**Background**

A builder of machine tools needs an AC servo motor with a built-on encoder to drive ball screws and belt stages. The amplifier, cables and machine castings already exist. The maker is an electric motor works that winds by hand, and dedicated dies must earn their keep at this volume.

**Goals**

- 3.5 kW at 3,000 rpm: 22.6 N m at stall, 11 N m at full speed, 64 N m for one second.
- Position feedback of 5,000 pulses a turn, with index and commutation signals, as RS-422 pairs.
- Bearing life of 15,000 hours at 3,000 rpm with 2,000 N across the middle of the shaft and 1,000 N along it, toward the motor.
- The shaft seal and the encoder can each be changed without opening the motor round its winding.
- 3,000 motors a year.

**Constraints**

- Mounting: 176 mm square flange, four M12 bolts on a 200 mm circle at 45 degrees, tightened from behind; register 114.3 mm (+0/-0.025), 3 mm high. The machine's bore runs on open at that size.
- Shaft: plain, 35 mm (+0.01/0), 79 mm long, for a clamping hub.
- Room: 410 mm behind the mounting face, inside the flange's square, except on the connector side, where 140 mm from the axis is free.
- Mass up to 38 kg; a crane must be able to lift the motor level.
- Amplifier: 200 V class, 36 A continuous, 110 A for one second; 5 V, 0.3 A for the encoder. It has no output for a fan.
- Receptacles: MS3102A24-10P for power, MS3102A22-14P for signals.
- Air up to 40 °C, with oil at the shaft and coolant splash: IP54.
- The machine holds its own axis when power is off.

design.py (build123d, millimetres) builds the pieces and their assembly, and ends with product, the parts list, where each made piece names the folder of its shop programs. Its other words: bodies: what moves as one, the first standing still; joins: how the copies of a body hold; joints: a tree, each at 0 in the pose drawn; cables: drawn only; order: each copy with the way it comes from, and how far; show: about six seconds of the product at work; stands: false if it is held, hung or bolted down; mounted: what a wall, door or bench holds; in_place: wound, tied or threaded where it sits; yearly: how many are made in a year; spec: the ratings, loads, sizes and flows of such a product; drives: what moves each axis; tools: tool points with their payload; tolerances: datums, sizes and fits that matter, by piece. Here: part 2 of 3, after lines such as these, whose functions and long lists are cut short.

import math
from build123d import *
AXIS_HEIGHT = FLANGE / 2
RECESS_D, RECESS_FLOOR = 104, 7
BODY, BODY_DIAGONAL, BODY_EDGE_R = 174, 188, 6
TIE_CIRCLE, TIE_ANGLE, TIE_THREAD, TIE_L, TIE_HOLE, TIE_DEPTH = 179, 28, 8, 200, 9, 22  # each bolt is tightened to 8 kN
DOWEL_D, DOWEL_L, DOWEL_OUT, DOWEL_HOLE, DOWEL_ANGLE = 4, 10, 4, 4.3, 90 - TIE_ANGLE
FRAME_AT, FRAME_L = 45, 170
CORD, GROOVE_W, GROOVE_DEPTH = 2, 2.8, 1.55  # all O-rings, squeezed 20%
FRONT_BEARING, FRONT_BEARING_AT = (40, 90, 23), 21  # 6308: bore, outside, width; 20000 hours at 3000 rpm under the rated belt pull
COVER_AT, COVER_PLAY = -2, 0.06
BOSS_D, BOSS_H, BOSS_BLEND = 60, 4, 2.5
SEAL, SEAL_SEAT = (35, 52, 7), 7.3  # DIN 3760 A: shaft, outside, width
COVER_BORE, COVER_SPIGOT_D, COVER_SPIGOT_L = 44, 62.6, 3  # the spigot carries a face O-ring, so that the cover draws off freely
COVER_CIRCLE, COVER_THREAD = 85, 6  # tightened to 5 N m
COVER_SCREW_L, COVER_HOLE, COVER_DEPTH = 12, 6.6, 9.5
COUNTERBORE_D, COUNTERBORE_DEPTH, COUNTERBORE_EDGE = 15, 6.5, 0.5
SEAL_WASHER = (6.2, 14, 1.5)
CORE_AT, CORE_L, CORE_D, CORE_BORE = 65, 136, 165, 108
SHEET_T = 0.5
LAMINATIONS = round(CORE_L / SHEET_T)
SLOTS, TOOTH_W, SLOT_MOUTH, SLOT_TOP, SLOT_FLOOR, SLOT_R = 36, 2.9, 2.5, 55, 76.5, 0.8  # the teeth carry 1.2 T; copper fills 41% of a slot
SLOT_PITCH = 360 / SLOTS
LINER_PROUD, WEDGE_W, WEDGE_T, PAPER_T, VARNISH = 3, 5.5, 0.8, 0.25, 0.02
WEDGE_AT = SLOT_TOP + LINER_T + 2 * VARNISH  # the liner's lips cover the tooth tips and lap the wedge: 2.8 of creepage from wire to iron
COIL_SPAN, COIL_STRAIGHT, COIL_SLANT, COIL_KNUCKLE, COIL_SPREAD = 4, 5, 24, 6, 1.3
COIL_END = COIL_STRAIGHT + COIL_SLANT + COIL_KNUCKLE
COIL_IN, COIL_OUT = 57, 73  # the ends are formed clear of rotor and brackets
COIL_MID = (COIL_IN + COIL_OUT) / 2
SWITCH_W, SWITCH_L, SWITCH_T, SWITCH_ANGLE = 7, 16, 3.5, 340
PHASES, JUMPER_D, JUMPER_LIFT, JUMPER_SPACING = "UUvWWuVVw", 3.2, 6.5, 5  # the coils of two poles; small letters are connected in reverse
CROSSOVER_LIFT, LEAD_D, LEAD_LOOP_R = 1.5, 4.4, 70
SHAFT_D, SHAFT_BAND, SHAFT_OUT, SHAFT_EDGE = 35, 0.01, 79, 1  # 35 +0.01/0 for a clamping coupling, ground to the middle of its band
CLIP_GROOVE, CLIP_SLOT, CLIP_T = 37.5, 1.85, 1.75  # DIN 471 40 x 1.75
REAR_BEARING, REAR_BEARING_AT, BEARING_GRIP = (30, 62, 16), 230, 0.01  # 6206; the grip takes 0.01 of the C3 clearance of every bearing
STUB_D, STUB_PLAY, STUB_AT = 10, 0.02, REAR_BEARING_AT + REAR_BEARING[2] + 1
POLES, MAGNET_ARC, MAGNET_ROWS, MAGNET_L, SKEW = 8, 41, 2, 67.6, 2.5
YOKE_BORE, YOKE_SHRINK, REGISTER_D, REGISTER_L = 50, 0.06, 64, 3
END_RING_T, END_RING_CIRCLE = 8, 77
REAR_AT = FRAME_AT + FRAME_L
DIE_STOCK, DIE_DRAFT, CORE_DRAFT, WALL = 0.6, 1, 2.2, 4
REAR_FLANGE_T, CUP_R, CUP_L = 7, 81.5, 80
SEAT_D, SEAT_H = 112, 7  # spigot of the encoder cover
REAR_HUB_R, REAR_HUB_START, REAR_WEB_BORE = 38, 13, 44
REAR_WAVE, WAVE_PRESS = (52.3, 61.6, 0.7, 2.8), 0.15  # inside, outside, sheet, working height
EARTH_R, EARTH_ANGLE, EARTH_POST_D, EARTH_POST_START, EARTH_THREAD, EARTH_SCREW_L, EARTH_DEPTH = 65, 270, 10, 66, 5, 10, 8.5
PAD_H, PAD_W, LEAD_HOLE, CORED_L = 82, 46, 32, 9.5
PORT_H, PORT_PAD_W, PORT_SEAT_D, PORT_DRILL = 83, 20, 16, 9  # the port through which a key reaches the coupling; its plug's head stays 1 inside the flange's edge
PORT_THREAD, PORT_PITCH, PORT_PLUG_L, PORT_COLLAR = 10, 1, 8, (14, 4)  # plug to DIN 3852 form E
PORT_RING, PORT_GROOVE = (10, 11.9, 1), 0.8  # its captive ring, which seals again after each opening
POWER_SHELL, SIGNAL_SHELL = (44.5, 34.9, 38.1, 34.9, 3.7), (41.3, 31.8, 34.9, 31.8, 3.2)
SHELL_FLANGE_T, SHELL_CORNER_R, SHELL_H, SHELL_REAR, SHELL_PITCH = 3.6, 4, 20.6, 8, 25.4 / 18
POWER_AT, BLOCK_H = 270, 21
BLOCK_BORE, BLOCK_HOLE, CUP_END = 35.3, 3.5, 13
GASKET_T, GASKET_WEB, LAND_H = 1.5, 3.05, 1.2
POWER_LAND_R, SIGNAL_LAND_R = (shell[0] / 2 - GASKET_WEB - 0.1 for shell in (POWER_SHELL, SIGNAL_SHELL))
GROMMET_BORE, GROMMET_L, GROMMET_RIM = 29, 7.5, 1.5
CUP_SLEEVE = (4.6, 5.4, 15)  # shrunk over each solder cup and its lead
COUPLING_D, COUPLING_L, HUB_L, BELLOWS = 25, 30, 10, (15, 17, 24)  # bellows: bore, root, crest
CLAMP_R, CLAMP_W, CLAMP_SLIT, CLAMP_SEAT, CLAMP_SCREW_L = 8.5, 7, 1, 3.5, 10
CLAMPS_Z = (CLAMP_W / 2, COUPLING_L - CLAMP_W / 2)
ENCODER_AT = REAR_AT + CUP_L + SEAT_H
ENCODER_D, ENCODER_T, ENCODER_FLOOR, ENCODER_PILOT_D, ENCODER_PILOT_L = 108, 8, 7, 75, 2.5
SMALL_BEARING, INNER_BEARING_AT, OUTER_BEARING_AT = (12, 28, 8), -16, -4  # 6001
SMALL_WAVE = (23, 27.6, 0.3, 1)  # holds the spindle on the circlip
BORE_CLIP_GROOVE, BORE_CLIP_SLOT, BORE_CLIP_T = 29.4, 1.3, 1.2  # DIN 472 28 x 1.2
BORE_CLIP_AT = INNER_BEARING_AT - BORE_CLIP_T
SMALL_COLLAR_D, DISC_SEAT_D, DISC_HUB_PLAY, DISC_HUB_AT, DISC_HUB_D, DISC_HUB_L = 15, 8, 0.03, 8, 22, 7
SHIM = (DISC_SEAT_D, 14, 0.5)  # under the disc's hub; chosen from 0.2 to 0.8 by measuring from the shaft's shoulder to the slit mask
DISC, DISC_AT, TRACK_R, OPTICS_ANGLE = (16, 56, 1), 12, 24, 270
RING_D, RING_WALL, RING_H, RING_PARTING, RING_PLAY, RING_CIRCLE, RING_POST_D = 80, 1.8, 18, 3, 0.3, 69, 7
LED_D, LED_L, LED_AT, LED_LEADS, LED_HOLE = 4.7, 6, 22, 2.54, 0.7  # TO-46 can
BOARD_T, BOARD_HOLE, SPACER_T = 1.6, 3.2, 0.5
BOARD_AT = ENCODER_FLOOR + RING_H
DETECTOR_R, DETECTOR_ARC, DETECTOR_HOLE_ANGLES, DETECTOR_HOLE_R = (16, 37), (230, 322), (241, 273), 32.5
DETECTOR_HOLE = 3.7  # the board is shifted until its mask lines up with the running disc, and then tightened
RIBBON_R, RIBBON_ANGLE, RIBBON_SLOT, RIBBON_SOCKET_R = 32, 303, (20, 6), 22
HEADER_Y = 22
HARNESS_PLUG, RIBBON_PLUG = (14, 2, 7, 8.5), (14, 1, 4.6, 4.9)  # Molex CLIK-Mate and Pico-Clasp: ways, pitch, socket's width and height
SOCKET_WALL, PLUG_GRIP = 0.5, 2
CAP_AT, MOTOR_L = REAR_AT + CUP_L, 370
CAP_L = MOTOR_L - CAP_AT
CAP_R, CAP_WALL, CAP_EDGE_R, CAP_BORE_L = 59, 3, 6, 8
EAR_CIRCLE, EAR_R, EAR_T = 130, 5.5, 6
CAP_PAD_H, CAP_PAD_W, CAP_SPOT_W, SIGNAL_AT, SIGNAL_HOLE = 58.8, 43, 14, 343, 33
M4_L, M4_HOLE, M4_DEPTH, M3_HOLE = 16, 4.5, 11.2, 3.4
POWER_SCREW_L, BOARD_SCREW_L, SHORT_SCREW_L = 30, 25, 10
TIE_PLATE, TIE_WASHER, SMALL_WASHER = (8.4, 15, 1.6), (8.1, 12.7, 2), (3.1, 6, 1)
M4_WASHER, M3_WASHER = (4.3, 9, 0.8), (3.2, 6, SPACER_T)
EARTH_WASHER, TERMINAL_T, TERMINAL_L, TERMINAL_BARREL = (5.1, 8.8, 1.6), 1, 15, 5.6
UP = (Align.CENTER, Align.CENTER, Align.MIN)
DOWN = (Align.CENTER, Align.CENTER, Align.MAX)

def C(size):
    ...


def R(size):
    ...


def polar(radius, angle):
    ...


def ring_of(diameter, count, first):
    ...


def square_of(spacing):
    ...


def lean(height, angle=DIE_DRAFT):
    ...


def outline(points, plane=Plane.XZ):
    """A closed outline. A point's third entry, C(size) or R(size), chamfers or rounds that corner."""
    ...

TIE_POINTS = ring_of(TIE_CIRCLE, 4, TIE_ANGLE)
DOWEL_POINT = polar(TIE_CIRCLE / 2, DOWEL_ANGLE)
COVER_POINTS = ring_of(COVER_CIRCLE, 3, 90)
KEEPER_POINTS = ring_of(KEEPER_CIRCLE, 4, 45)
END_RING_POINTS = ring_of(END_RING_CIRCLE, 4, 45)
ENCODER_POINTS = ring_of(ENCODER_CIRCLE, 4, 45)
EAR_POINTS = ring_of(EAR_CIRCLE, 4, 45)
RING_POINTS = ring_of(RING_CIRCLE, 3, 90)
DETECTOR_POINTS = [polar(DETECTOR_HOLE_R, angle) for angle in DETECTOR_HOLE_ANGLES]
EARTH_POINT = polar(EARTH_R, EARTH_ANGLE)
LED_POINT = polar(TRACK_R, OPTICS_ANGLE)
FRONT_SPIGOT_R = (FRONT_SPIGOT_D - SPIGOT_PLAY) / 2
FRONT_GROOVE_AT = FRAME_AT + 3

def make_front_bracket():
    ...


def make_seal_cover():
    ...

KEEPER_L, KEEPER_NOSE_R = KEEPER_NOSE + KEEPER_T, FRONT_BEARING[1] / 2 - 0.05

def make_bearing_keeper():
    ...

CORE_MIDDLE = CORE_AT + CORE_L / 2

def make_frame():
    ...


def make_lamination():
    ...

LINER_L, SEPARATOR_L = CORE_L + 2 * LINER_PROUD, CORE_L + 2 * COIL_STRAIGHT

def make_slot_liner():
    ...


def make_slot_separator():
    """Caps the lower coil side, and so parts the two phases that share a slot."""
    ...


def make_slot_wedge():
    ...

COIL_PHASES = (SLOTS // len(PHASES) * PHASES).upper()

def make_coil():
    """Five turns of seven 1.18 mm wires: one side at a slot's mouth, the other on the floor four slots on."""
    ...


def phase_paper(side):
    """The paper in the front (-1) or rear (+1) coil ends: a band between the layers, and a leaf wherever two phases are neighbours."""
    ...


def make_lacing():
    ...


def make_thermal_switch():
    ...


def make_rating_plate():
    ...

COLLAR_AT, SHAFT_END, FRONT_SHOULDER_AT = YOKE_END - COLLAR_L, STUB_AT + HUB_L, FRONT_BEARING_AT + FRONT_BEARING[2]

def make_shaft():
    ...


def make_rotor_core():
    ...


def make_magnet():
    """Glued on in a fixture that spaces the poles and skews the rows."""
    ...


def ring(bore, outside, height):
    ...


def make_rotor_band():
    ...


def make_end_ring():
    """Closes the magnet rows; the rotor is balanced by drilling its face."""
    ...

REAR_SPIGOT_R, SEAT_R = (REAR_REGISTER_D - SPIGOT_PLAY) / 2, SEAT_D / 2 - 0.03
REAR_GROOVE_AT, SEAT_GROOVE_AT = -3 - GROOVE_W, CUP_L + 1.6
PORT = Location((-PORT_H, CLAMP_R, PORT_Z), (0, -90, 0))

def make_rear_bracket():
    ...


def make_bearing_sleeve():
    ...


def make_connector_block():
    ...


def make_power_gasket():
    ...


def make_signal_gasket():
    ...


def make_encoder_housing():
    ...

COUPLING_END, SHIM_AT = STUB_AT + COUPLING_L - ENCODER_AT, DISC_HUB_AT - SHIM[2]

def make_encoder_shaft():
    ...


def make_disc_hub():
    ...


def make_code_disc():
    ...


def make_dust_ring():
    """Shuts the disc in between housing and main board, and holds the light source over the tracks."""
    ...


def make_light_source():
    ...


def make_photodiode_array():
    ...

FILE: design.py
def make_detector_board():
    with BuildPart() as board:
        with BuildSketch() as sector:
            with BuildLine():
                arcs = [CenterArc((0, 0), r, DETECTOR_ARC[0], DETECTOR_ARC[1] - DETECTOR_ARC[0]) for r in DETECTOR_R]
                for end in (0, 1):
                    Line(arcs[0] @ end, arcs[1] @ end)
            make_face()
            with Locations(*DETECTOR_POINTS):
                Circle(DETECTOR_HOLE / 2, mode=Mode.SUBTRACT)
        extrude(sector.sketch, BOARD_T, dir=(0, 0, 1))
    return board.part


def make_main_board():
    with BuildPart() as board:
        with BuildSketch():
            Circle(RING_D / 2)
            with Locations(*RING_POINTS):
                Circle(BOARD_HOLE / 2, mode=Mode.SUBTRACT)
            with PolarLocations(RIBBON_R, 1, RIBBON_ANGLE):
                SlotOverall(*RIBBON_SLOT, rotation=90, mode=Mode.SUBTRACT)
            with Locations(LED_POINT), GridLocations(LED_LEADS, 0, 2, 1):
                Circle(LED_HOLE / 2, mode=Mode.SUBTRACT)
        extrude(amount=BOARD_T)
    return board.part


SIGNAL_Z = SIGNAL_AT - CAP_AT
CAP_MOUTH = [(SEAT_D / 2, 0, C(0.8)), (SEAT_D / 2, CAP_BORE_L), (SEAT_D / 2 - 2, CAP_BORE_L + 2)]
CAP_ROOM = [(SEAT_D / 2 - 0.4, -DIE_STOCK), (SEAT_D / 2 - 0.4 - lean(CAP_L), CAP_L - CAP_WALL, R(CAP_EDGE_R - CAP_WALL)), (0, CAP_L - CAP_WALL)]


def cap_casting():
    """The encoder cover as it leaves the die, parted at its rim."""
    s = DIE_STOCK
    with BuildPart() as casting:
        revolve(outline([(0, -s), (CAP_R, -s), (CAP_R - lean(CAP_L), CAP_L, R(CAP_EDGE_R)), (0, CAP_L)]), Axis.Z)
        with BuildSketch(Plane.XY.offset(-s)):
            with Locations((0, CAP_PAD_H + s + lean(CAP_L) - 8)):
                RectangleRounded(CAP_PAD_W + 2 * lean(CAP_L), 16, 2.5)
        extrude(amount=CAP_L - CAP_EDGE_R + 1.5 + s, taper=DIE_DRAFT)
        with BuildSketch(Plane.XY.offset(-s)):
            with PolarLocations(EAR_CIRCLE / 2 - EAR_R, 4, 45):
                SlotCenterToCenter(2 * EAR_R, 2 * EAR_R)
        extrude(amount=EAR_T + s, taper=2)
        revolve(outline([(0, -s), *CAP_ROOM]), Axis.Z, mode=Mode.SUBTRACT)
    return casting.part


def make_encoder_cover():
    with BuildPart() as cover:
        add(cap_casting())
        revolve(outline([(BODY, 0), *CAP_MOUTH, (0, CAP_BORE_L + 2), (0, CAP_L + 1), (BODY, CAP_L + 1)]), Axis.Z, mode=Mode.INTERSECT)
        with Locations(*EAR_POINTS):
            Hole(M4_HOLE / 2)
        spot_r = SIGNAL_LAND_R + CAP_SPOT_W
        spot_face = revolve(outline([(0, 0), (SIGNAL_LAND_R, 0), (SIGNAL_LAND_R, -LAND_H), (spot_r, -LAND_H), (spot_r, 5), (0, 5)]), Axis.Z, mode=Mode.PRIVATE)
        with Locations(Location((0, CAP_PAD_H, SIGNAL_Z), (-90, 0, 0))):
            add(spot_face, mode=Mode.SUBTRACT)
            Hole(SIGNAL_HOLE / 2, 12)
            with Locations(*square_of(SIGNAL_SHELL[1])):
                Hole(3 / 2, 12)
    return cover.part


# ---------------------------------------------------------------- Bought parts

POWER_PINS, POWER_PIN_D = [(0, 0), *ring_of(20, 6, 30)], 3.6
SIGNAL_PINS, SIGNAL_PIN_D = [(0, 0), *ring_of(11, 6, 0), *ring_of(22, 12, 15)], 1.6


def receptacle_shell(shell):
    side, spacing, thread, barrel, hole = shell
    top, root = SHELL_FLANGE_T + SHELL_H, thread / 2 - 0.8
    turns = [(r, SHELL_FLANGE_T + 4.4 + (k + part) * SHELL_PITCH) for k in range(10) for r, part in ((root, 0), (thread / 2, 0.4), (thread / 2, 0.6))]
    with BuildPart() as receptacle:
        with BuildSketch():
            RectangleRounded(side, side, SHELL_CORNER_R)
            with Locations(*square_of(spacing)):
                Circle(hole / 2, mode=Mode.SUBTRACT)
        extrude(amount=SHELL_FLANGE_T)
        revolve(outline([(0, -SHELL_REAR), (barrel / 2, -SHELL_REAR), (barrel / 2, 0), (root, 0), *turns, (root, turns[0][1] + 10 * SHELL_PITCH), (root, top, C(0.4)), (0, top)]), Axis.Z)
        Hole(barrel / 2 - 1.5)
        with Locations((0, barrel / 2 - 1.5, 8)):
            Box(2, 2, top - 9, align=UP)  # key
    return receptacle.part


def receptacle_insert(shell, pins, pin_d):
    with BuildPart() as insert:
        with BuildSketch(Plane.XY.offset(-SHELL_REAR)):
            Circle(shell[3] / 2 - 1.5)
            with Locations(*pins):
                Circle(pin_d / 2, mode=Mode.SUBTRACT)
        extrude(amount=SHELL_REAR + 8)
    return insert.part


def contact(pin_d):
    with BuildPart() as pin:
        r, cup = pin_d / 2, pin_d / 2 + 0.5
        revolve(outline([(0, -CUP_END), (cup, -CUP_END), (cup, -SHELL_REAR), (r, -SHELL_REAR), (r, SHELL_H + 1, C(r / 2)), (0, SHELL_H + 1)]), Axis.Z)
    return pin.part


def make_lead_grommet():
    bore, stem = GROMMET_BORE / 2, LEAD_HOLE / 2 + 0.15
    with BuildPart() as grommet:
        revolve(outline([(bore, -GROMMET_L, R(0.6)), (stem, -GROMMET_L, C(0.6)), (stem, 0), (LEAD_HOLE / 2 + GROMMET_RIM, 0),
                         (LEAD_HOLE / 2 + GROMMET_RIM, GROMMET_RIM), (bore, GROMMET_RIM, R(1))]), Axis.Z)
    return grommet.part


def make_coupling():
    bore, root, crest = (d / 2 for d in BELLOWS)
    pitch = (COUPLING_L - 2 * HUB_L) / 4
    folds = [(r, HUB_L + (k + part) * pitch) for k in range(4) for r, part in ((root, 0.2), (crest, 0.3), (crest, 0.7), (root, 0.8))]
    hub = [(bore, HUB_L), (STUB_D / 2, HUB_L), (STUB_D / 2, 0, C(0.6)), (COUPLING_D / 2, 0, C(0.4)), (COUPLING_D / 2, HUB_L), (root, HUB_L)]
    with BuildPart() as coupling:
        revolve(outline([*hub, *folds, *[(r, COUPLING_L - z, *corner) for r, z, *corner in hub[::-1]]]), Axis.Z)
        for z, way in zip(CLAMPS_Z, (1, -1)):
            with Locations((0, COUPLING_D / 2, z)):
                Box(CLAMP_SLIT, COUPLING_D, CLAMP_W + CLAMP_SLIT, mode=Mode.SUBTRACT)
            with Locations((0, COUPLING_D / 2, z + way * (CLAMP_W + CLAMP_SLIT) / 2)):
                Box(COUPLING_D, COUPLING_D, CLAMP_SLIT, mode=Mode.SUBTRACT)
            with Locations(clamp_seat(z)):
                Cylinder(2.9, COUPLING_D, align=UP, mode=Mode.SUBTRACT)
                Cylinder(M3_HOLE / 2, CLAMP_SEAT, align=DOWN, mode=Mode.SUBTRACT)
                Cylinder(3 / 2, COUPLING_D, align=DOWN, mode=Mode.SUBTRACT)
    return coupling.part


def clamp_seat(z):
    return Location((-CLAMP_SEAT, CLAMP_R, z), (0, -90, 0))


def make_port_plug():
    (collar, height), pocket, key = PORT_COLLAR, PORT_RING[1] / 2 + 0.3, 5
    head = [(0, height), (collar / 2, height, C(0.5)), (collar / 2, 0), (pocket, 0), (pocket, PORT_GROOVE), (PORT_THREAD / 2, PORT_GROOVE)]
    with BuildPart() as plug:
        revolve(outline([*head, *shank(PORT_THREAD, PORT_PLUG_L)[1:]]), Axis.Z)
        with BuildSketch(Plane.XY.offset(height)):
            RegularPolygon(key / 2, 6, major_radius=False)
        extrude(amount=-key, mode=Mode.SUBTRACT)
    return plug.part


def make_shaft_seal():
    r, h, w = SEAL[0] / 2, (SEAL[1] - SEAL[0]) / 2, SEAL[2]
    case = [(0.93, 0), (1, 0.1), (1, 0.9), (0.93, 1), (0.76, 1), (0.72, 0.95), (0.72, 0.28)]
    lip = [(0.3, 0.28), (0.25, 0.42), (0.3, 0.56), (0.3, 0.76), (0.36, 0.8), (0.36, 0.88), (0.3, 0.95), (0.23, 0.95), (0, 0.72), (0.205, 0.28), (0.22, 0)]
    with BuildPart() as seal:
        revolve(outline([(r + a * h, b * w) for a, b in case] + [(r + a * w, b * w) for a, b in lip]), Axis.Z)
        with Locations((0, 0, 0.66 * w)):
            Torus(r + 0.34 * w, 0.07 * w)  # garter spring
    return seal.part


def bearing_ring(size, outer):
    """One ring of a sealed ball bearing; the two seals count to the outer one, the balls to the inner."""
    bore, outside, width = size
    room, pitch = outside - bore, (outside + bore) / 4
    edge, ball, inner, rim, seal = C(1 if bore > 20 else 0.3), 0.15 * room, bore / 2 + 0.16 * room, outside / 2 - 0.15 * room, 0.1 * width
    with BuildPart() as race:
        if outer:
            revolve(outline([(outside / 2, 0, edge), (outside / 2, width, edge), (inner + 0.1, width), (inner + 0.1, width - seal),
                             (rim, width - seal), (rim, seal), (inner + 0.1, seal), (inner + 0.1, 0)]), Axis.Z)
            with Locations((0, 0, width / 2)):
                Torus(pitch, ball + 0.02, mode=Mode.SUBTRACT)
        else:
            revolve(outline([(bore / 2, 0, edge), (bore / 2, width, edge), (inner, width), (inner, 0)]), Axis.Z)
            with Locations((0, 0, width / 2)), PolarLocations(pitch, 9):
                Sphere(ball)
    return race.part


def wave_washer(size):
    inside, outside, sheet, height = size
    wave = (height - sheet) / 2 + WAVE_PRESS
    rims = [Edge.make_spline([(*polar(d / 2, a), wave - WAVE_PRESS + wave * math.cos(math.radians(3 * a))) for a in range(0, 360, 10)], periodic=True) for d in (inside, outside)]
    with BuildPart() as washer:
        extrude(Face.make_surface_from_curves(*rims), amount=sheet, dir=(0, 0, 1))
    return washer.part


def make_shaft_circlip():
    inner, lug, back, wide, gap = CLIP_GROOVE / 2, 6, 4.4, 5, 5.6
    with BuildPart() as clip:
        with BuildSketch():
            with Locations((0, 0.2 * back)):
                Circle(inner + 0.8 * back)
            Rectangle(gap + 2 * wide, inner + lug, align=(Align.CENTER, Align.MAX))
            Circle(inner + lug, mode=Mode.INTERSECT)
            Circle(inner, mode=Mode.SUBTRACT)
            Rectangle(gap, inner + 2 * lug, align=(Align.CENTER, Align.MAX), mode=Mode.SUBTRACT)
            with Locations((0, -21.2)), GridLocations(gap + wide, 0, 2, 1):
                Circle(1.25, mode=Mode.SUBTRACT)
        extrude(amount=CLIP_T)
    return clip.part


def make_bore_circlip():
    outer, lug, back, gap = BORE_CLIP_GROOVE / 2, 4.8, 2.9, 5.4
    with BuildPart() as clip:
        with BuildSketch():
            Circle(outer)
            with Locations((0, -0.2 * back)):
                Circle(outer - 0.8 * back, mode=Mode.SUBTRACT)
            with Locations((0, -outer)):
                Rectangle(gap + 8, 2 * lug)
            Circle(outer, mode=Mode.INTERSECT)
            Rectangle(gap, 2 * outer, align=(Align.CENTER, Align.MAX), mode=Mode.SUBTRACT)
            with Locations((0, -11.6)), GridLocations(gap + 4, 0, 2, 1):
                Circle(1, mode=Mode.SUBTRACT)
        extrude(amount=BORE_CLIP_T)
    return clip.part


def o_ring_bore(radius):
    """The stock size that stretches about 1% onto the groove's floor."""
    return 2 * int(radius - GROOVE_DEPTH)


def o_ring(radius):
    with BuildPart() as seal:
        Torus(radius - GROOVE_DEPTH + CORD / 2, CORD / 2)
    return seal.part


def spring_washer(size):
    with BuildPart() as washer:
        add(ring(*size))
        with Locations(Location((size[1] / 2, 0, size[2] / 2), (30, 0, 0))):
            Box(size[1] / 2, 0.3, 4 * size[2], mode=Mode.SUBTRACT)
    return washer.part


def shank(d, length):
    return [(d / 2, 0), (d / 2, -length, C(min(0.12 * d, 0.6))), (0, -length)]


def cap_screw(d, length):
    head, key = {3: (5.5, 2.5), 4: (7, 3), 5: (8.5, 4), 6: (10, 5), 8: (13, 6)}[d]
    with BuildPart() as screw:
        revolve(outline([(0, d), (head / 2, d, C(d / 10)), (head / 2, 0), *shank(d, length)]), Axis.Z)
        with BuildSketch(Plane.XY.offset(d)):
            RegularPolygon(key / 2, 6, major_radius=False)
        extrude(amount=-0.55 * d, mode=Mode.SUBTRACT)
    return screw.part


def pan_screw(length):
    with BuildPart() as screw:
        revolve(outline([(0, 2.4), (2.8, 2.4, R(1.3)), (2.8, 0), *shank(3, length)]), Axis.Z)
        with BuildSketch(Plane.XY.offset(2.4)):
            Rectangle(2.8, 0.7)
            Rectangle(0.7, 2.8)
        extrude(amount=-1.4, mode=Mode.SUBTRACT)
    return screw.part


def dowel(d, length):
    with BuildPart() as pin:
        Cylinder(d / 2, length, align=UP)
        chamfer(pin.edges().filter_by(GeomType.CIRCLE), d / 10)
    return pin.part


def make_earth_terminal():
    with BuildPart() as terminal:
        with BuildSketch():
            Circle(5)
            Rectangle(TERMINAL_L - 5, 4.6, align=(Align.MIN, Align.CENTER))
            Circle(2.65, mode=Mode.SUBTRACT)
        extrude(amount=TERMINAL_T)
        with BuildSketch(Plane.YZ.offset(TERMINAL_L)):
            with Locations((0, TERMINAL_BARREL / 2)):
                Circle(TERMINAL_BARREL / 2)
                Circle(TERMINAL_BARREL / 2 - TERMINAL_T, mode=Mode.SUBTRACT)
        extrude(amount=-6.5)
    return terminal.part


def plug_nose(size):
    """What enters the socket: a block with its key on one side."""
    ways, pitch, width, height = size
    with BuildSketch(Plane.XY.offset(height), mode=Mode.PRIVATE) as nose:
        Rectangle((ways + 1) * pitch, width - 2 * SOCKET_WALL)
        Rectangle(ways * pitch / 2, width / 2, align=(Align.CENTER, Align.MIN))
    return nose.sketch


def board_socket(size):
    ways, pitch, width, height = size
    with BuildPart() as socket:
        Box((ways + 2) * pitch, width, height, align=UP)
        extrude(plug_nose(size), -0.7 * height, mode=Mode.SUBTRACT)
    return socket.part


def board_plug(size):
    ways, pitch, width, height = size
    with BuildPart() as plug:
        extrude(plug_nose(size), 0.1 - 0.7 * height)
        with Locations((0, 0, height)):
            Box((ways + 1.5) * pitch, width - 0.2, PLUG_GRIP, align=UP)
    return plug.part


# ---------------------------------------------------------------- Assembly

MOTOR = Location(Plane((0, 0, AXIS_HEIGHT), x_dir=(-1, 0, 0), z_dir=(0, 1, 0)))
FORWARD = Rot(0, 180, 0)


def at(station, x=0, y=0, turn=0):
    """A place on the motor, its z pointing to the rear."""
    return MOTOR * Location((x, y, station), (0, 0, turn))


def on_top(station, height, x=0):
    """A place on top of the motor, its z pointing up."""
    return at(station, x, height) * Rot(-90, 0, 0)


POWER = on_top(POWER_AT, PAD_H + BLOCK_H)
SIGNAL = on_top(SIGNAL_AT, CAP_PAD_H)
EARTH = at(REAR_AT + EARTH_POST_START, *EARTH_POINT, turn=EARTH_ANGLE - 90) * FORWARD
COIL_BACK, BOARD_TOP, DETECTOR_TOP = CORE_AT + CORE_L + COIL_END, ENCODER_AT + BOARD_AT + BOARD_T, ENCODER_AT + ENCODER_FLOOR + SPACER_T + BOARD_T
HEADER = at(BOARD_TOP, 0, HEADER_Y)
RIBBON_ENDS = [at(top, *polar(radius, RIBBON_ANGLE), turn=RIBBON_ANGLE - 90) for top, radius in ((DETECTOR_TOP, RIBBON_R), (BOARD_TOP, RIBBON_SOCKET_R))]
SWITCH = at(COIL_BACK, *polar(COIL_MID, SWITCH_ANGLE), turn=SWITCH_ANGLE)
COVER_RING = COVER_SPIGOT_D / 2 + GROOVE_DEPTH
SQUEEZE = Pos(0, 0, (LAND_H - GASKET_T) / 2)

if __name__ == "__main__":
    lamination, liner, wedge, coil, magnet = make_lamination(), make_slot_liner(), make_slot_wedge(), make_coil(), make_magnet()
    separator, lacing, end_ring, power_gasket = make_slot_separator(), make_lacing(), make_end_ring(), make_power_gasket()
    m4_screw, small_washer, frame_dowel = cap_screw(4, M4_L), ring(*SMALL_WASHER), dowel(DOWEL_D, DOWEL_L)
    power_contact, signal_contact = contact(POWER_PIN_D), contact(SIGNAL_PIN_D)
    slots = [k * SLOT_PITCH for k in range(SLOTS)]
    knuckle = CORE_L / 2 + COIL_END - COIL_KNUCKLE / 2
    cover_seat, tie_seat = COVER_AT + COUNTERBORE_DEPTH, REAR_AT + REAR_FLANGE_T
    power_screws, signal_screws = square_of(POWER_SHELL[1]), square_of(SIGNAL_SHELL[1])
    assembly = Compound(children=[
        at(0) * make_front_bracket(),  # Front bracket-1
        at(COVER_AT) * make_seal_cover(),  # Seal cover-1
        at(COVER_AT - BOSS_H + SEAL_SEAT) * FORWARD * make_shaft_seal(),  # Shaft seal-1
        at(RECESS_FLOOR + GROOVE_DEPTH / 2) * o_ring(COVER_RING),  # Cover O-ring-1
        *[at(cover_seat, *p) * FORWARD * ring(*SEAL_WASHER) for p in COVER_POINTS],  # Sealing washer
        *[at(cover_seat - SEAL_WASHER[2], *p) * FORWARD * cap_screw(COVER_THREAD, COVER_SCREW_L) for p in COVER_POINTS],  # Cover screw, thread lock
        at(FRONT_BEARING_AT) * bearing_ring(FRONT_BEARING, outer=True),  # Front bearing outer ring-1
        at(FRONT_BEARING_AT) * bearing_ring(FRONT_BEARING, outer=False),  # Front bearing inner ring-1
        at(FRONT_SHOULDER_AT) * make_bearing_keeper(),  # Bearing keeper-1
        *[at(FRONT_SHOULDER_AT + KEEPER_L, *p) * m4_screw for p in KEEPER_POINTS],  # Keeper screw, thread lock
        at(FRONT_GROOVE_AT + GROOVE_W / 2) * o_ring(FRONT_SPIGOT_R),  # Front O-ring-1
        at(FRAME_AT) * make_frame(),  # Frame-1
        *[at(station, *DOWEL_POINT) * frame_dowel for station in (FRAME_AT - DOWEL_OUT, REAR_AT + DOWEL_OUT - DOWEL_L)],  # Frame dowel
        on_top(CORE_MIDDLE, BODY / 2) * make_rating_plate(),  # Rating plate-1
        *[at(CORE_AT + k * SHEET_T) * lamination for k in range(LAMINATIONS)],  # Stator lamination
        *[at(CORE_AT - LINER_PROUD, turn=a) * liner for a in slots],  # Slot liner
        *[at(CORE_AT - COIL_STRAIGHT, turn=a) * separator for a in slots],  # Slot separator
        *[at(CORE_MIDDLE, *polar(WEDGE_AT, a), turn=a) * Rot(0, 90, 0) * wedge for a in slots],  # Slot wedge
        *[at(CORE_MIDDLE, turn=a) * coil for a in slots],  # Stator coil
        at(CORE_MIDDLE) * phase_paper(-1),  # Front phase paper-1
        at(CORE_MIDDLE) * phase_paper(1),  # Rear phase paper-1
        *[at(CORE_MIDDLE + side * knuckle) * lacing for side in (-1, 1)],  # Lacing
        SWITCH * make_thermal_switch(),  # Thermal switch-1
        at(0) * make_shaft(),  # Shaft-1
        at(FRONT_BEARING_AT - CLIP_T) * make_shaft_circlip(),  # Shaft circlip-1
        at(CORE_AT - REGISTER_L) * make_rotor_core(),  # Rotor core-1
        *[at(CORE_AT + (row + 0.5) * CORE_L / MAGNET_ROWS, turn=k * 360 / POLES + row * SKEW) * magnet for row in range(MAGNET_ROWS) for k in range(POLES)],  # Rotor magnet
        at(CORE_AT) * make_rotor_band(),  # Rotor band-1
        *[place * end_ring for place in (at(CORE_AT) * FORWARD, at(CORE_AT + CORE_L))],  # End ring
        *[place * Pos(*p, END_RING_T) * m4_screw for place in (at(CORE_AT) * FORWARD, at(CORE_AT + CORE_L)) for p in END_RING_POINTS],  # End ring screw, thread lock
        at(REAR_BEARING_AT) * bearing_ring(REAR_BEARING, outer=True),  # Rear bearing outer ring-1
        at(REAR_BEARING_AT) * bearing_ring(REAR_BEARING, outer=False),  # Rear bearing inner ring-1
        at(REAR_BEARING_AT + REAR_BEARING[2]) * wave_washer(REAR_WAVE),  # Rear wave washer-1
        at(REAR_AT + REAR_HUB_START) * make_bearing_sleeve(),  # Bearing sleeve-1
        at(REAR_AT) * make_rear_bracket(),  # Rear bracket-1
        at(REAR_AT + REAR_GROOVE_AT + GROOVE_W / 2) * o_ring(REAR_SPIGOT_R),  # Rear O-ring-1

        *[at(tie_seat, *p) * ring(*TIE_PLATE) for p in TIE_POINTS],  # Tie bolt washer
        *[at(tie_seat + TIE_PLATE[2], *p) * spring_washer(TIE_WASHER) for p in TIE_POINTS],  # Tie bolt lock washer
        *[at(tie_seat + TIE_PLATE[2] + TIE_WASHER[2], *p) * cap_screw(TIE_THREAD, TIE_L) for p in TIE_POINTS],  # Tie bolt
        EARTH * make_earth_terminal(),  # Earth terminal-1
        EARTH * Pos(0, 0, TERMINAL_T) * spring_washer(EARTH_WASHER),  # Earth washer-1
        EARTH * Pos(0, 0, TERMINAL_T + EARTH_WASHER[2]) * cap_screw(EARTH_THREAD, EARTH_SCREW_L),  # Earth screw-1
        *[on_top(POWER_AT, height) * SQUEEZE * power_gasket for height in (PAD_H, PAD_H + BLOCK_H - LAND_H)],  # Power gasket
        on_top(POWER_AT, PAD_H) * make_lead_grommet(),  # Lead grommet-1
        on_top(POWER_AT, PAD_H) * make_connector_block(),  # Connector block-1
        POWER * receptacle_shell(POWER_SHELL),  # Power receptacle-1
        POWER * receptacle_insert(POWER_SHELL, POWER_PINS, POWER_PIN_D),  # Power insert-1
        *[POWER * Pos(*p) * power_contact for p in POWER_PINS],  # Power contact
        *[POWER * Pos(*p, -SHELL_REAR - CUP_SLEEVE[2]) * ring(*CUP_SLEEVE) for p in POWER_PINS[1:]],  # Cup sleeve
        *[place * Pos(*p, SHELL_FLANGE_T) * small_washer for place, points in ((POWER, power_screws), (SIGNAL, signal_screws)) for p in points],  # Receptacle washer
        *[POWER * Pos(*p, SHELL_FLANGE_T + SMALL_WASHER[2]) * pan_screw(POWER_SCREW_L) for p in power_screws],  # Power receptacle screw, thread lock
        at(STUB_AT) * make_coupling(),  # Bellows coupling-1
        *[at(STUB_AT) * clamp_seat(z) * cap_screw(3, CLAMP_SCREW_L) for z in CLAMPS_Z],  # Coupling screw, thread lock
        at(REAR_AT) * PORT * Pos(0, 0, PORT_GROOVE - PORT_RING[2]) * ring(*PORT_RING),  # Port ring-1
        at(REAR_AT) * PORT * make_port_plug(),  # Port plug-1
        at(ENCODER_AT) * make_encoder_housing(),  # Encoder housing-1
        *[at(ENCODER_AT + ENCODER_T, *p) * ring(*M4_WASHER) for p in ENCODER_POINTS],  # Encoder washer
        *[at(ENCODER_AT + ENCODER_T + M4_WASHER[2], *p) * m4_screw for p in ENCODER_POINTS],  # Encoder screw, thread lock
        at(ENCODER_AT) * make_encoder_shaft(),  # Encoder shaft-1
        *[at(ENCODER_AT + z) * bearing_ring(SMALL_BEARING, outer=True) for z in (INNER_BEARING_AT, OUTER_BEARING_AT)],  # Encoder bearing outer ring
        *[at(ENCODER_AT + z) * bearing_ring(SMALL_BEARING, outer=False) for z in (INNER_BEARING_AT, OUTER_BEARING_AT)],  # Encoder bearing inner ring
        at(ENCODER_AT + OUTER_BEARING_AT + SMALL_BEARING[2]) * wave_washer(SMALL_WAVE),  # Encoder wave washer-1
        at(ENCODER_AT + SHIM_AT) * ring(*SHIM),  # Encoder shim-1
        at(ENCODER_AT + BORE_CLIP_AT) * make_bore_circlip(),  # Bore circlip-1
        at(ENCODER_AT + DISC_HUB_AT) * make_disc_hub(),  # Disc hub-1
        at(ENCODER_AT + DISC_AT) * make_code_disc(),  # Encoder code disc-1
        *[at(ENCODER_AT + ENCODER_FLOOR, *p) * ring(*M3_WASHER) for p in DETECTOR_POINTS],  # Detector spacer
        at(ENCODER_AT + ENCODER_FLOOR + SPACER_T) * make_detector_board(),  # Detector board-1
        at(DETECTOR_TOP, *LED_POINT) * make_photodiode_array(),  # Photodiode array-1
        *[at(DETECTOR_TOP, *p) * pan_screw(SHORT_SCREW_L) for p in DETECTOR_POINTS],  # Detector screw, thread lock
        at(ENCODER_AT + ENCODER_FLOOR) * make_dust_ring(),  # Dust ring-1
        at(ENCODER_AT + LED_AT, *LED_POINT) * make_light_source(),  # Light source-1
        at(ENCODER_AT + BOARD_AT) * make_main_board(),  # Main board-1
        *[at(BOARD_TOP, *p) * pan_screw(BOARD_SCREW_L) for p in RING_POINTS],  # Board screw, thread lock
        *[place * board_socket(RIBBON_PLUG) for place in RIBBON_ENDS],  # Ribbon socket
        *[place * board_plug(RIBBON_PLUG) for place in RIBBON_ENDS],  # Ribbon plug
        HEADER * board_socket(HARNESS_PLUG),  # Harness socket-1
        HEADER * board_plug(HARNESS_PLUG),  # Harness plug-1
        at(REAR_AT + SEAT_GROOVE_AT + GROOVE_W / 2) * o_ring(SEAT_R),  # Encoder O-ring-1
        at(CAP_AT) * make_encoder_cover(),  # Encoder cover-1
        *[at(CAP_AT + EAR_T, *p) * m4_screw for p in EAR_POINTS],  # Encoder cover screw, thread lock
        on_top(SIGNAL_AT, CAP_PAD_H - LAND_H) * SQUEEZE * make_signal_gasket(),  # Signal gasket-1
        SIGNAL * receptacle_shell(SIGNAL_SHELL),  # Signal receptacle-1
        SIGNAL * receptacle_insert(SIGNAL_SHELL, SIGNAL_PINS, SIGNAL_PIN_D),  # Signal insert-1
        *[SIGNAL * Pos(*p) * signal_contact for p in SIGNAL_PINS],  # Signal contact
        *[SIGNAL * Pos(*p, SHELL_FLANGE_T + SMALL_WASHER[2]) * pan_screw(SHORT_SCREW_L) for p in signal_screws],  # Signal receptacle screw, thread lock
    ])


def copies(name, count, first=1):
    return [f"{name}-{k}" for k in range(first, first + count)]


def spot(station, x=0, y=0):
    return [-x, station, AXIS_HEIGHT + y]


def made(material, finish):
    return {"material": material, "finish": finish}


def bought(name, material, finish, grams):
    return {"bought": name, "material": material, "finish": finish, "grams": grams}


def put(way, travel, *names):
    return {"put": list(names), "from": way, "travel": travel}


def lead(d, colour, *points):
    return {"d": d, "finish": f"{colour} plastic", "through": list(points)}


def via(place, point, heading):
    """A cable's point and heading, given in the axes of a piece's place."""
    start = (place * Pos(*point)).position
    return ["housing", list(start), list(((place * Pos(*point) * Pos(*heading)).position - start).normalized())]


def from_cup(pin):
    """From a power contact's solder cup straight down into the rear bracket."""
    return [via(POWER, (*POWER_PINS[pin], -depth), (0, 0, -1)) for depth in (CUP_END, 2 * CUP_END - 2)]


def around(station, angle, radius, heading):
    """heading: outward, round the axis, rearward."""
    return via(at(station, turn=angle), (radius, 0, 0), heading)


def round_hub(station, radius, angles):
    """The bow that gives a lead 40 mm of slack, so that the receptacle lifts out for soldering."""
    return [around(station, angle, radius, (0, angles[1] - angles[0], 0)) for angle in angles]


def jumper(first, first_r, last, last_r):
    """From coil to coil; neighbours are wound in one length, which crosses over low."""
    start, end = first * SLOT_PITCH, last * SLOT_PITCH
    lift, slope = (JUMPER_LIFT, 0.8) if last > first + 1 else (CROSSOVER_LIFT, 0.6)
    apex = around(COIL_BACK + lift, (start + end) / 2, (first_r + last_r) / 2, (0, 1, 0))
    return lead(JUMPER_D, "#eee6cc", around(COIL_BACK, start, first_r, (0, 1, slope)), apex, around(COIL_BACK, end, last_r, (0, 1, -slope)))


def winding():
    """Three phase leads, the jumpers that put each phase's twelve coils in series, and the star point."""
    wires, ends, phases = [], [], 2 * COIL_PHASES
    for colour, pin, first, side, bow in (("white", 2, 24, -1, (120, 160, 205)), ("red", 3, 27, 0, (125, 180, 235)), ("black", 1, 30, 1, (55, 15, -25))):
        chain, radius = [k for k in range(first, first + SLOTS) if phases[k] == phases[first]], COIL_MID + side * JUMPER_SPACING
        landing = around(COIL_BACK, first * SLOT_PITCH, radius, (0, 0, -1))
        wires.append(lead(LEAD_D, colour, *from_cup(pin), *round_hub(POWER_AT - POWER_PINS[pin][1], LEAD_LOOP_R, bow), landing))
        wires += [jumper(a, radius, b, radius) for a, b in zip(chain, chain[1:])]
        ends.append((chain[-1], radius))
    return wires + [jumper(*a, *b) for a, b in zip(ends, ends[1:])]


def earth_lead():
    return lead(LEAD_D, "green", *from_cup(6), *round_hub(POWER_AT + 2, LEAD_LOOP_R, (55, 5, -45)), via(EARTH, (TERMINAL_L, 0, TERMINAL_BARREL / 2), (-1, 0, 0)))


def switch_lead(pin, x):
    bow = round_hub(POWER_AT - 4, COIL_IN + x, (125, 175, 225, 275))
    return lead(1.6, "yellow", *from_cup(pin), *bow, via(SWITCH, (x, -SWITCH_L / 2, SWITCH_T / 2), (0, 1, -0.6)))


def plug_ways(size):
    ways, pitch, _, height = size
    return [((k - (ways - 1) / 2) * pitch, 0, height + PLUG_GRIP) for k in range(ways)]


def harness():
    """One core from each way of the plug to a contact, in a loop that lets the cover come off before the plug is pulled."""
    cups = sorted(sorted(SIGNAL_PINS, key=lambda p: p[1])[:HARNESS_PLUG[0]])
    colours = ["blue", "white"] * 3 + ["red", "black"] + ["orange", "white"] * 3
    loop = [(-6, 16, (0, -1, 0)), (-35, 16, (0, -1, 0)), (-41, 22, (0, 0, 1)), (-35, 28, (0, 1, 0)), (-6, 28, (0, 1, 0))]
    return [lead(1.1, colour, via(HEADER, way, (0, 0, 1)), *[via(HEADER, (way[0], y, z), heading) for y, z, heading in loop], via(SIGNAL, (*cup, -CUP_END), (0, 0, 1)))
            for colour, way, cup in zip(colours, plug_ways(HARNESS_PLUG), cups)]


def ribbon():
    """From the detector board through the main board's slot, and over in a half turn to its socket."""
    (detector, main), turn = RIBBON_ENDS, (RIBBON_R - RIBBON_SOCKET_R) / 2
    return [lead(0.8, "grey", via(detector, (x, y, z), (0, 0, 1)), via(main, (x, 2 * turn, z), (0, 0, 1)), via(main, (x, turn, z + turn), (0, -1, 0)), via(main, (x, y, z), (0, 0, -1)))
            for x, y, z in plug_ways(RIBBON_PLUG)]


def fit(radius, z, size, position=0.04, ra=1.6):
    return {"at": [0, -radius, z], "size": size, "position": position, "ra": ra}


def held(face, *features):
    """A drawing's datums, the seat face and the first fit, with its toleranced features."""
    return {"general": "ISO 2768-mK", "datums": [face, features[0]["at"]], "features": list(features)}


FRONT, REAR, ABOVE, BELOW, SIDE = [0, -1, 0], [0, 1, 0], [0, 0, 1], [0, 0, -1], [1, 0, 0]
PAINT, AMBER = "#7f8698 paint", "#e3cf9c plastic"
POWER_UNIT, SIGNAL_UNIT = "receptacle MS3102A24-10P, 7 contacts size 8, 46 A, 500 V", "receptacle MS3102A22-14P, 19 contacts size 16"
FRONT_UNIT, REAR_UNIT, SMALL_UNIT = "ball bearing 6308-2RS C3, 40 x 90 x 23", "ball bearing 6206-2RS C3, 30 x 62 x 16", "ball bearing 6001-2Z C3, 12 x 28 x 8"
PLUG_UNIT = "screw plug M10x1, DIN 3852 form E, hexagon socket 5, with a captive FKM sealing ring"
MADE = {
    "Front bracket": made("cast iron", "bright steel"),  # bright where it is machined and painted like the frame elsewhere
    "Seal cover": made("aluminium 6061-T6", "aluminium"),
    "Bearing keeper": made("steel C45", "blackened steel"),
    "Frame": made("aluminium 6063-T6", PAINT),
    "Rating plate": made("aluminium 1050-H14", "aluminium"),
    "Stator lamination": made("electrical steel M400-50A", "steel"),
    "Slot liner": made("PPSU", AMBER),  # bears 180 C; the winding is cut off at 130 C
    "Slot separator": made("PPSU", AMBER),
    "Slot wedge": made("PPSU", AMBER),
    "Shaft": made("steel C45", "bright steel"),
    "Rotor core": made("structural steel S355", "steel"),
    "End ring": made("stainless steel 304", "stainless steel"),
    "Rear bracket": made("aluminium A380", PAINT),
    "Bearing sleeve": made("steel C45", "bright steel"),
    "Connector block": made("aluminium A380", PAINT),
    "Power gasket": made("rubber NBR", "black rubber"),  # both gaskets 50 Shore A
    "Signal gasket": made("rubber NBR", "black rubber"),
    "Encoder housing": made("aluminium 6061-T6", "aluminium"),
    "Encoder shaft": made("stainless steel 303", "stainless steel"),
    "Disc hub": made("stainless steel 430", "stainless steel"),  # grows with the heat nearly as the glass does
    "Dust ring": made("PBT-GF30", "black plastic"),
    "Detector board": made("FR4", "green"),
    "Main board": made("FR4", "green"),
    "Encoder cover": made("aluminium A380", PAINT),
}
BOUGHT = {
    "Shaft seal": bought("rotary shaft seal 35 x 52 x 7, type A, nbr", "rubber NBR", "black rubber", 18),
    **{f"{name} O-ring": {"bought": f"ORING {o_ring_bore(radius)}x{CORD}", "material": f"rubber {grade}", "finish": "black rubber"}
       for name, radius, grade in (("Cover", COVER_RING, "NBR"), ("Front", FRONT_SPIGOT_R, "FKM"), ("Rear", REAR_SPIGOT_R, "FKM"), ("Encoder", SEAT_R, "NBR"))},
    "Sealing washer": bought("sealing washer M6, 6.2 x 14 x 1.5, nitrile-coated steel", "steel", "blackened steel", 1.4),
    "Cover screw, thread lock": {"bought": f"ISO4762 M{COVER_THREAD}x{COVER_SCREW_L}", "finish": "blackened steel"},
    "Front bearing outer ring": bought(FRONT_UNIT, "bearing steel", "bright steel", 330),
    "Front bearing inner ring": bought(FRONT_UNIT, "bearing steel", "bright steel", 305),
    "Rear bearing outer ring": bought(REAR_UNIT, "bearing steel", "bright steel", 105),
    "Rear bearing inner ring": bought(REAR_UNIT, "bearing steel", "bright steel", 95),
    "Encoder bearing outer ring": bought(SMALL_UNIT, "bearing steel", "bright steel", 13),
    "Encoder bearing inner ring": bought(SMALL_UNIT, "bearing steel", "bright steel", 9),
    "Frame dowel": {"bought": f"ISO2338 {DOWEL_D}x{DOWEL_L}"},
    "Stator coil": bought("enamelled copper winding wire 1.18 mm, class F, 7 in hand, 5 turns", "copper", "copper", 156),
    **{f"{end} phase paper": {**bought("aramid insulating paper 0.25 mm, class H", "aramid paper", "#eee6cc plastic", 5.5), "flexible": True} for end in ("Front", "Rear")},
    "Lacing": bought("polyester lacing tape 4 mm, class F", "polyester", "#eee6cc plastic", 1),
    "Thermal switch": bought("winding thermal switch, bimetal, opens at 130 C, 250 V 2.5 A, sleeved", "plastic", "white plastic", 2),
    "Shaft circlip": bought("shaft circlip DIN 471 40 x 1.75, groove 37.5 x 1.85", "spring steel", "blackened spring steel", 6),
    "Bore circlip": bought("bore circlip DIN 472 28 x 1.2, groove 29.4 x 1.3", "spring steel", "blackened spring steel", 1.8),
    "Rotor magnet": bought("ferrite arc magnet R52.9 x 10 x 67.6, 41 degrees, Br 0.45 T, HcJ 400 kA/m", "ferrite", "#38383b", 113),
    "Rotor band": bought("glass-fibre banding tape with epoxy, 0.3 mm as wound", "glass fibre", "#cdbb86 plastic", 26),
    "Rear wave washer": {**bought("wave spring washer for bearing 6206, 61.6 x 52.3 x 0.7, free 4.5, 120 N at 2.8", "spring steel", "bright steel", 4.6), "flexible": True},
    "Encoder wave washer": {**bought("wave spring washer for bearing 6001, 27.6 x 23 x 0.3, free 1.8, 25 N at 1", "spring steel", "bright steel", 0.4), "flexible": True},
    "Encoder shim": bought("shim ring DIN 988 8 x 14 x 0.5", "steel", "bright steel", 0.4),
    "Tie bolt": {"bought": f"ISO4762 M{TIE_THREAD}x{TIE_L}", "finish": "blackened steel"},
    "Tie bolt washer": bought("plain washer M8, ISO 7092, 8.4 x 15 x 1.6, 300 HV", "zinc steel", "zinc steel", 1.5),
    "Tie bolt lock washer": bought("spring lock washer M8, DIN 7980, square section, 8.1 x 12.7 x 2", "zinc steel", "zinc steel", 1),
    "Lead grommet": bought("push-in grommet for a 32 hole, bore 29, silicone", "silicone", "black rubber", 1.8),
    "Earth terminal": bought("crimp lug JIS C 2805 R5.5-5", "copper, tinned", "tin", 1.5),
    "Earth washer": bought("spring lock washer M5, DIN 7980, square section, 5.1 x 8.8 x 1.6", "zinc steel", "zinc steel", 0.5),
    "Earth screw": {"bought": f"ISO4762 M{EARTH_THREAD}x{EARTH_SCREW_L}"},
    "Power receptacle": bought(POWER_UNIT, "aluminium", "#45423a paint", 32),
    "Power insert": bought(POWER_UNIT, "plastic", "black plastic", 18),
    "Power contact": bought(POWER_UNIT, "brass", "silver", 3.5),
    "Cup sleeve": bought("heat-shrink sleeve 6.4 mm, 2 to 1, fluoroelastomer, 200 C, 15 long", "rubber FKM", "black rubber", 0.2),
    "Signal receptacle": bought(SIGNAL_UNIT, "aluminium", "#45423a paint", 28),
    "Signal insert": bought(SIGNAL_UNIT, "plastic", "black plastic", 15),
    "Signal contact": bought(SIGNAL_UNIT, "brass", "silver", 0.8),
    "Receptacle washer": bought("bonded sealing washer M3, 3.1 x 6 x 1, steel with a nitrile lip", "zinc steel", "zinc steel", 0.1),
    "Power receptacle screw, thread lock": {"bought": f"ISO7045 M3x{POWER_SCREW_L}"},
    "Signal receptacle screw, thread lock": {"bought": f"ISO7045 M3x{SHORT_SCREW_L}"},
    "Board screw, thread lock": {"bought": f"ISO7045 M3x{BOARD_SCREW_L}"},
    "Detector screw, thread lock": {"bought": f"ISO7045 M3x{SHORT_SCREW_L}"},
    **{name: {"bought": f"ISO4762 M4x{M4_L}"} for name in ("Keeper screw, thread lock", "End ring screw, thread lock", "Encoder screw, thread lock", "Encoder cover screw, thread lock")},
    "Bellows coupling": {**bought("bellows coupling 25 x 30, stainless bellows, clamping hubs, bores 10 H7, 2 N m", "aluminium", "aluminium", 26),
                         "threads": [{"male": False, "d": 3, "pitch": 0.5, "from": [CLAMP_SLIT / 2, CLAMP_R, z], "to": [CLAMP_R, CLAMP_R, z]} for z in CLAMPS_Z]},
    "Coupling screw, thread lock": {"bought": f"ISO4762 M3x{CLAMP_SCREW_L}"},
    "Port plug": {**bought(PLUG_UNIT, "mild steel S235", "zinc steel", 8),
                  "threads": [{"male": True, "d": PORT_THREAD, "pitch": PORT_PITCH, "from": [0, 0, 0], "to": [0, 0, -PORT_PLUG_L]}]},
    "Port ring": bought(PLUG_UNIT, "rubber FKM", "black rubber", 0.06),
    "Encoder washer": {"bought": "ISO7089 M4"},
    "Detector spacer": bought("plain washer M3, ISO 7092, 3.2 x 6 x 0.5, 200 HV", "zinc steel", "zinc steel", 0.08),
    "Encoder code disc": bought("encoder code disc, chrome on glass, 56 x 16 x 1, 5000 lines with index and U V W tracks", "glass", "clear", 5.6),
    # On a machine the encoder runs at about 90 C at rated torque, and at 104 C when the thermal switch opens; all its parts and wires are rated for 105 C or more
    "Harness socket": bought("board socket Molex CLIK-Mate 502443-1470, 14 ways, 3 A, 105 C", "plastic", "white plastic", 2),
    "Harness plug": bought("crimp plug Molex CLIK-Mate 502439-1400, keyed, latched, 105 C", "plastic", "white plastic", 1.5),
    "Ribbon socket": bought("board socket Molex Pico-Clasp 501331-1407, 14 ways, 1 A, 105 C", "plastic", "white plastic", 0.4),
    "Ribbon plug": bought("crimp plug Molex Pico-Clasp 501330-1400, keyed, latched, 105 C", "plastic", "white plastic", 0.3),
    "Photodiode array": bought("encoder photodiode array, 6 complementary pairs with amplifiers, 5 V, 125 C, slit mask for 5000 lines, gap 0.2 to 0.4", "plastic", "clear", 0.1),
    "Light source": bought("infrared LED in a hermetic TO-46 can, 880 nm, collimated, 30 mA at 100 C", "steel", "gold", 0.3),
}
STACK, LINERS, WEDGES, COILS = copies("Stator lamination", LAMINATIONS), copies("Slot liner", SLOTS), copies("Slot wedge", SLOTS), copies("Stator coil", SLOTS)
SEPARATORS, MAGNETS = copies("Slot separator", SLOTS), copies("Rotor magnet", POLES * MAGNET_ROWS)
PAPERS, CUP_SLEEVES = ["Front phase paper-1", "Rear phase paper-1"], copies("Cup sleeve", len(POWER_PINS) - 1)

product = {
    "name": "AC servo motor 3.5 kW with encoder",
    "yearly": 3000,
    "pieces": {**{name: {"folder": name.lower().replace(" ", "_"), **piece} for name, piece in MADE.items()}, **BOUGHT},
    "bodies": {
        "housing": ["Front bracket-1"],
        "rotor": ["Shaft-1", "Shaft circlip-1", "Rotor core-1", *MAGNETS, "Rotor band-1", *copies("End ring", 2), *copies("End ring screw, thread lock", 8),
                  "Front bearing inner ring-1", "Rear bearing inner ring-1",
                  "Bellows coupling-1", *copies("Coupling screw, thread lock", 2),
                  "Encoder shaft-1", *copies("Encoder bearing inner ring", 2), "Encoder shim-1", "Disc hub-1", "Encoder code disc-1"],
    },
    "joins": [
        *[[a, b, "weld"] for a, b in zip(STACK, STACK[1:])],  # four TIG seams along the grooves
        *[[sheet, "Frame-1", "press"] for sheet in STACK],  # shrunk on
        # The wound core is dipped in varnish and baked, which bonds each liner to all laminations and each coil to all that it touches
        *[[liner, STACK[0], "glue"] for liner in LINERS],
        *[[coil, WEDGES[k - COIL_SPAN // 2], "glue"] for k, coil in enumerate(COILS)],
        *[[coil, other, "glue"] for coil in COILS for other in (*copies("Lacing", 2), *PAPERS)],
        *[[coil, channels[(k + COIL_SPAN // 2) % SLOTS], "glue"] for k, coil in enumerate(COILS) for channels in (LINERS, SEPARATORS)],
        ["Thermal switch-1", COILS[round(SWITCH_ANGLE / SLOT_PITCH)], "glue"],  # laced on before the varnish
        *[[pin, "Frame-1", "press"] for pin in copies("Frame dowel", 2)],
        ["Rating plate-1", "Frame-1", "glue"],
        ["Shaft seal-1", "Seal cover-1", "press"],
        *[[piece, "Rear bracket-1", "press"] for piece in ("Bearing sleeve-1", "Lead grommet-1")],
        *[[sleeve, pin, "press"] for sleeve, pin in zip(CUP_SLEEVES, copies("Power contact", len(POWER_PINS))[1:])],  # shrunk on
        ["Shaft circlip-1", "Shaft-1", "snap"],
        ["Bore circlip-1", "Encoder housing-1", "snap"],
        *[[piece, "Shaft-1", "press"] for piece in ("Rotor core-1", "Front bearing inner ring-1", "Rear bearing inner ring-1")],  # the core is shrunk on; the bearings are pushed by their inner rings
        *[[magnet, other, "glue"] for magnet in MAGNETS for other in ("Rotor core-1", "Rotor band-1")],
        *[[piece, "Encoder shaft-1", "press"] for piece in copies("Encoder bearing inner ring", 2)],  # pushed on by the inner ring alone
        *[["Bellows coupling-1", shaft, "clamp"] for shaft in ("Shaft-1", "Encoder shaft-1")],
        ["Disc hub-1", "Encoder shaft-1", "glue"],
        ["Encoder code disc-1", "Disc hub-1", "glue"],
        *[[part, "Main board-1", "solder"] for part in ("Light source-1", "Harness socket-1", "Ribbon socket-2")],
        *[[part, "Detector board-1", "solder"] for part in ("Photodiode array-1", "Ribbon socket-1")],
        *[[f"{name} plug-{k}", f"{name} socket-{k}", "press"] for name, k in (("Harness", 1), ("Ribbon", 1), ("Ribbon", 2))],  # latches that a finger frees
    ],
    "joints": [{"name": "shaft", "type": "hinge", "on": "housing", "moves": "rotor", "at": spot(FRONT_BEARING_AT), "axis": FRONT}],
    # Warm, 60 turns a phase give 0.63 N m/A: 22.6 N m at stall takes 36 A and heats the winding to 124 C. Cold, the back voltage is 139 V at 3000 rpm.
    # The torque acts between the whole winding and the magnets, and the rating falls to 11 N m at full speed
    "drives": [{"joint": "shaft", "by": [STACK[LAMINATIONS // 2], "Rotor band-1"], "rated": 22.6, "peak": 64, "speed": 3000 * 6, "brake": False}],
    "tools": [{"on": "Shaft-1", "at": spot(-SHAFT_OUT / 2), "payload_kg": 204}],
    # Motor rail: the amplifier's U, V, W (200 V class, 36 A, 110 A for a second, with its own overload trip) by contacts A, B, C and 5.5 mm2 class H leads to the star winding.
    # Earth: contact D to its own screw in the rear bracket. Thermal switch: contacts E and F, into the amplifier's 24 V, 10 mA alarm input.
    # Encoder rail: the amplifier's 5 V, 0.3 A by the signal receptacle and a 14-core harness to the main board, which feeds the
    # light source and, by a 14-way ribbon, the detector board. Each of A, B, Z, U, V, W is compared with its complement,
    # so that the light's level cancels, and goes back as an RS-422 pair.
    # There is no brake or fan. The machine's stop button acts on the amplifier, which cuts the rail and shorts the phases.
    "cables": [*winding(), earth_lead(), switch_lead(4, -1.5), switch_lead(5, 1.5), *harness(), *ribbon()],
    "order": [
        {"group": "core", "steps": [
            {"put": STACK[:1]}, *[put(REAR, 5, sheet) for sheet in STACK[1:]], put(REAR, LINER_L, *LINERS),
            # The coils are wound on a former and fed wire by wire through the slots' mouths, and each separator follows its lower coil side
            put(REAR, SEPARATOR_L, *SEPARATORS), *[{"put": [coil], "in_place": "wound"} for coil in COILS], {"put": PAPERS, "in_place": "threaded"},
            put(REAR, LINER_L + COIL_END, *WEDGES), put(REAR, 10, "Thermal switch-1"), {"put": copies("Lacing", 2), "in_place": "tied"}]},
        {"group": "stator", "steps": [{"put": ["Frame-1"]}, put(REAR, FRAME_L + COIL_END, "@core"), put(FRONT, 10, "Frame dowel-1"), put(REAR, 10, "Frame dowel-2")]},
        {"group": "rotor", "steps": [
            {"put": ["Shaft-1"]}, put(FRONT, 290, "Rotor core-1"), put(FRONT, 150, "End ring-1"), put(FRONT, 20, *copies("End ring screw, thread lock", 4)),
            put(REAR, 200, *MAGNETS[:POLES]), put(REAR, 140, *MAGNETS[POLES:]), put(REAR, 70, "End ring-2"), put(REAR, 20, *copies("End ring screw, thread lock", 4, 5)),
            {"put": ["Rotor band-1"], "in_place": "wound"}, put(REAR, 35, "Rear bearing outer ring-1", "Rear bearing inner ring-1")]},
        {"group": "seal cover", "steps": [{"put": ["Seal cover-1"]}, put(FRONT, 10, "Shaft seal-1"), put(REAR, 10, "Cover O-ring-1")]},
        {"group": "rear bracket", "steps": [
            {"put": ["Rear bracket-1"]}, put(FRONT, 50, "Bearing sleeve-1"), put(FRONT, 50, "Rear wave washer-1"), put(FRONT, 80, "Earth terminal-1"),
            put(FRONT, 80, "Earth washer-1"), put(FRONT, 90, "Earth screw-1"), put(ABOVE, 12, "Lead grommet-1"),
            put(FRONT, 10, "Rear O-ring-1"), put(REAR, 10, "Encoder O-ring-1")]},
        {"group": "encoder spindle", "steps": [
            {"put": ["Encoder shaft-1"]}, put(FRONT, 30, "Encoder bearing outer ring-1", "Encoder bearing inner ring-1"),
            put(REAR, 25, "Encoder bearing outer ring-2", "Encoder bearing inner ring-2")]},
        {"group": "detector", "steps": [{"put": ["Detector board-1"]}, put(REAR, 5, "Photodiode array-1", "Ribbon socket-1"), put(REAR, 8, "Ribbon plug-1")]},
        {"group": "main board", "steps": [{"put": ["Main board-1"]}, put(REAR, 5, "Harness socket-1", "Ribbon socket-2")]},
        {"group": "encoder", "steps": [
            {"put": ["Encoder housing-1"]}, put(FRONT, 30, "Encoder wave washer-1"), put(FRONT, 45, "@encoder spindle"), put(FRONT, 25, "Bore circlip-1"),
            put(REAR, 10, *copies("Detector spacer", 2)), put(REAR, 10, "@detector"), put(REAR, 12, "Encoder shim-1"), put(REAR, 12, "Disc hub-1"),
            put(REAR, 10, "Encoder code disc-1"), put(REAR, 12, *copies("Detector screw, thread lock", 2)), put(REAR, 25, "Dust ring-1"),
            put(REAR, 15, "Light source-1"), put(REAR, 15, "@main board"), put(REAR, 30, *copies("Board screw, thread lock", 3)), put(REAR, 10, "Ribbon plug-2")]},
        {"group": "power receptacle", "steps": [
            {"put": ["Power receptacle-1", "Power insert-1", *copies("Power contact", len(POWER_PINS))]}, put(BELOW, 10, *CUP_SLEEVES)]},
        {"group": "encoder cover", "steps": [
            {"put": ["Encoder cover-1"]}, put(ABOVE, 10, "Signal gasket-1"), put(ABOVE, 20, "Signal receptacle-1", "Signal insert-1", *copies("Signal contact", len(SIGNAL_PINS))),
            put(ABOVE, 25, *copies("Receptacle washer", 4, 5)), put(ABOVE, 35, *copies("Signal receptacle screw, thread lock", 4))]},
        {"put": ["Front bracket-1"]}, put(REAR, 12, "Front O-ring-1"), put(REAR, 40, "Front bearing outer ring-1", "Front bearing inner ring-1"),
        put(REAR, 15, "Bearing keeper-1"), put(REAR, 25, *copies("Keeper screw, thread lock", 4)),
        put(REAR, 140, "@rotor"),  # pressed home with the bearing's inner ring on a tube
        put(FRONT, 105, "Shaft circlip-1"), put(FRONT, 95, "@seal cover"), put(FRONT, 12, *copies("Sealing washer", 3)), put(FRONT, 20, *copies("Cover screw, thread lock", 3)),
        put(REAR, 235, "@stator"),  # it rides down the pillars of a fixture that holds the rotor between its centre holes against the magnets' pull
        put(REAR, 15, "Bellows coupling-1"), put(SIDE, 20, "Coupling screw, thread lock-1"),
        put(REAR, 80, "@rear bracket"), put(REAR, 90, *copies("Tie bolt washer", 4)),
        put(REAR, 90, *copies("Tie bolt lock washer", 4)), put(REAR, TIE_L + 10, *copies("Tie bolt", 4)),
        put(ABOVE, 10, "Power gasket-1"), put(ABOVE, 10, "Connector block-1"), put(ABOVE, 10, "Power gasket-2"),
        put(ABOVE, 30, "@power receptacle"),  # the leads are soldered to the lifted receptacle, and the sleeves shrunk
        put(ABOVE, 25, *copies("Receptacle washer", 4)), put(ABOVE, 45, *copies("Power receptacle screw, thread lock", 4)),
        put(REAR, 50, "@encoder"), put(REAR, 25, *copies("Encoder washer", 4)), put(REAR, 40, *copies("Encoder screw, thread lock", 4)),
        put(SIDE, PORT_H + CLAMP_SCREW_L, "Coupling screw, thread lock-2"), put(SIDE, 12, "Port plug-1", "Port ring-1"),
        put(REAR, 10, "Harness plug-1"), put(REAR, 50, "@encoder cover"), put(REAR, 85, *copies("Encoder cover screw, thread lock", 4)), put(ABOVE, 10, "Rating plate-1"),
    ],
    "show": [{"move": {"shaft": 720}, "seconds": 2}, {"move": {"shaft": 630}, "seconds": 1}, {"move": {"shaft": -360}, "seconds": 2}, {"move": {"shaft": 0}, "seconds": 1}],
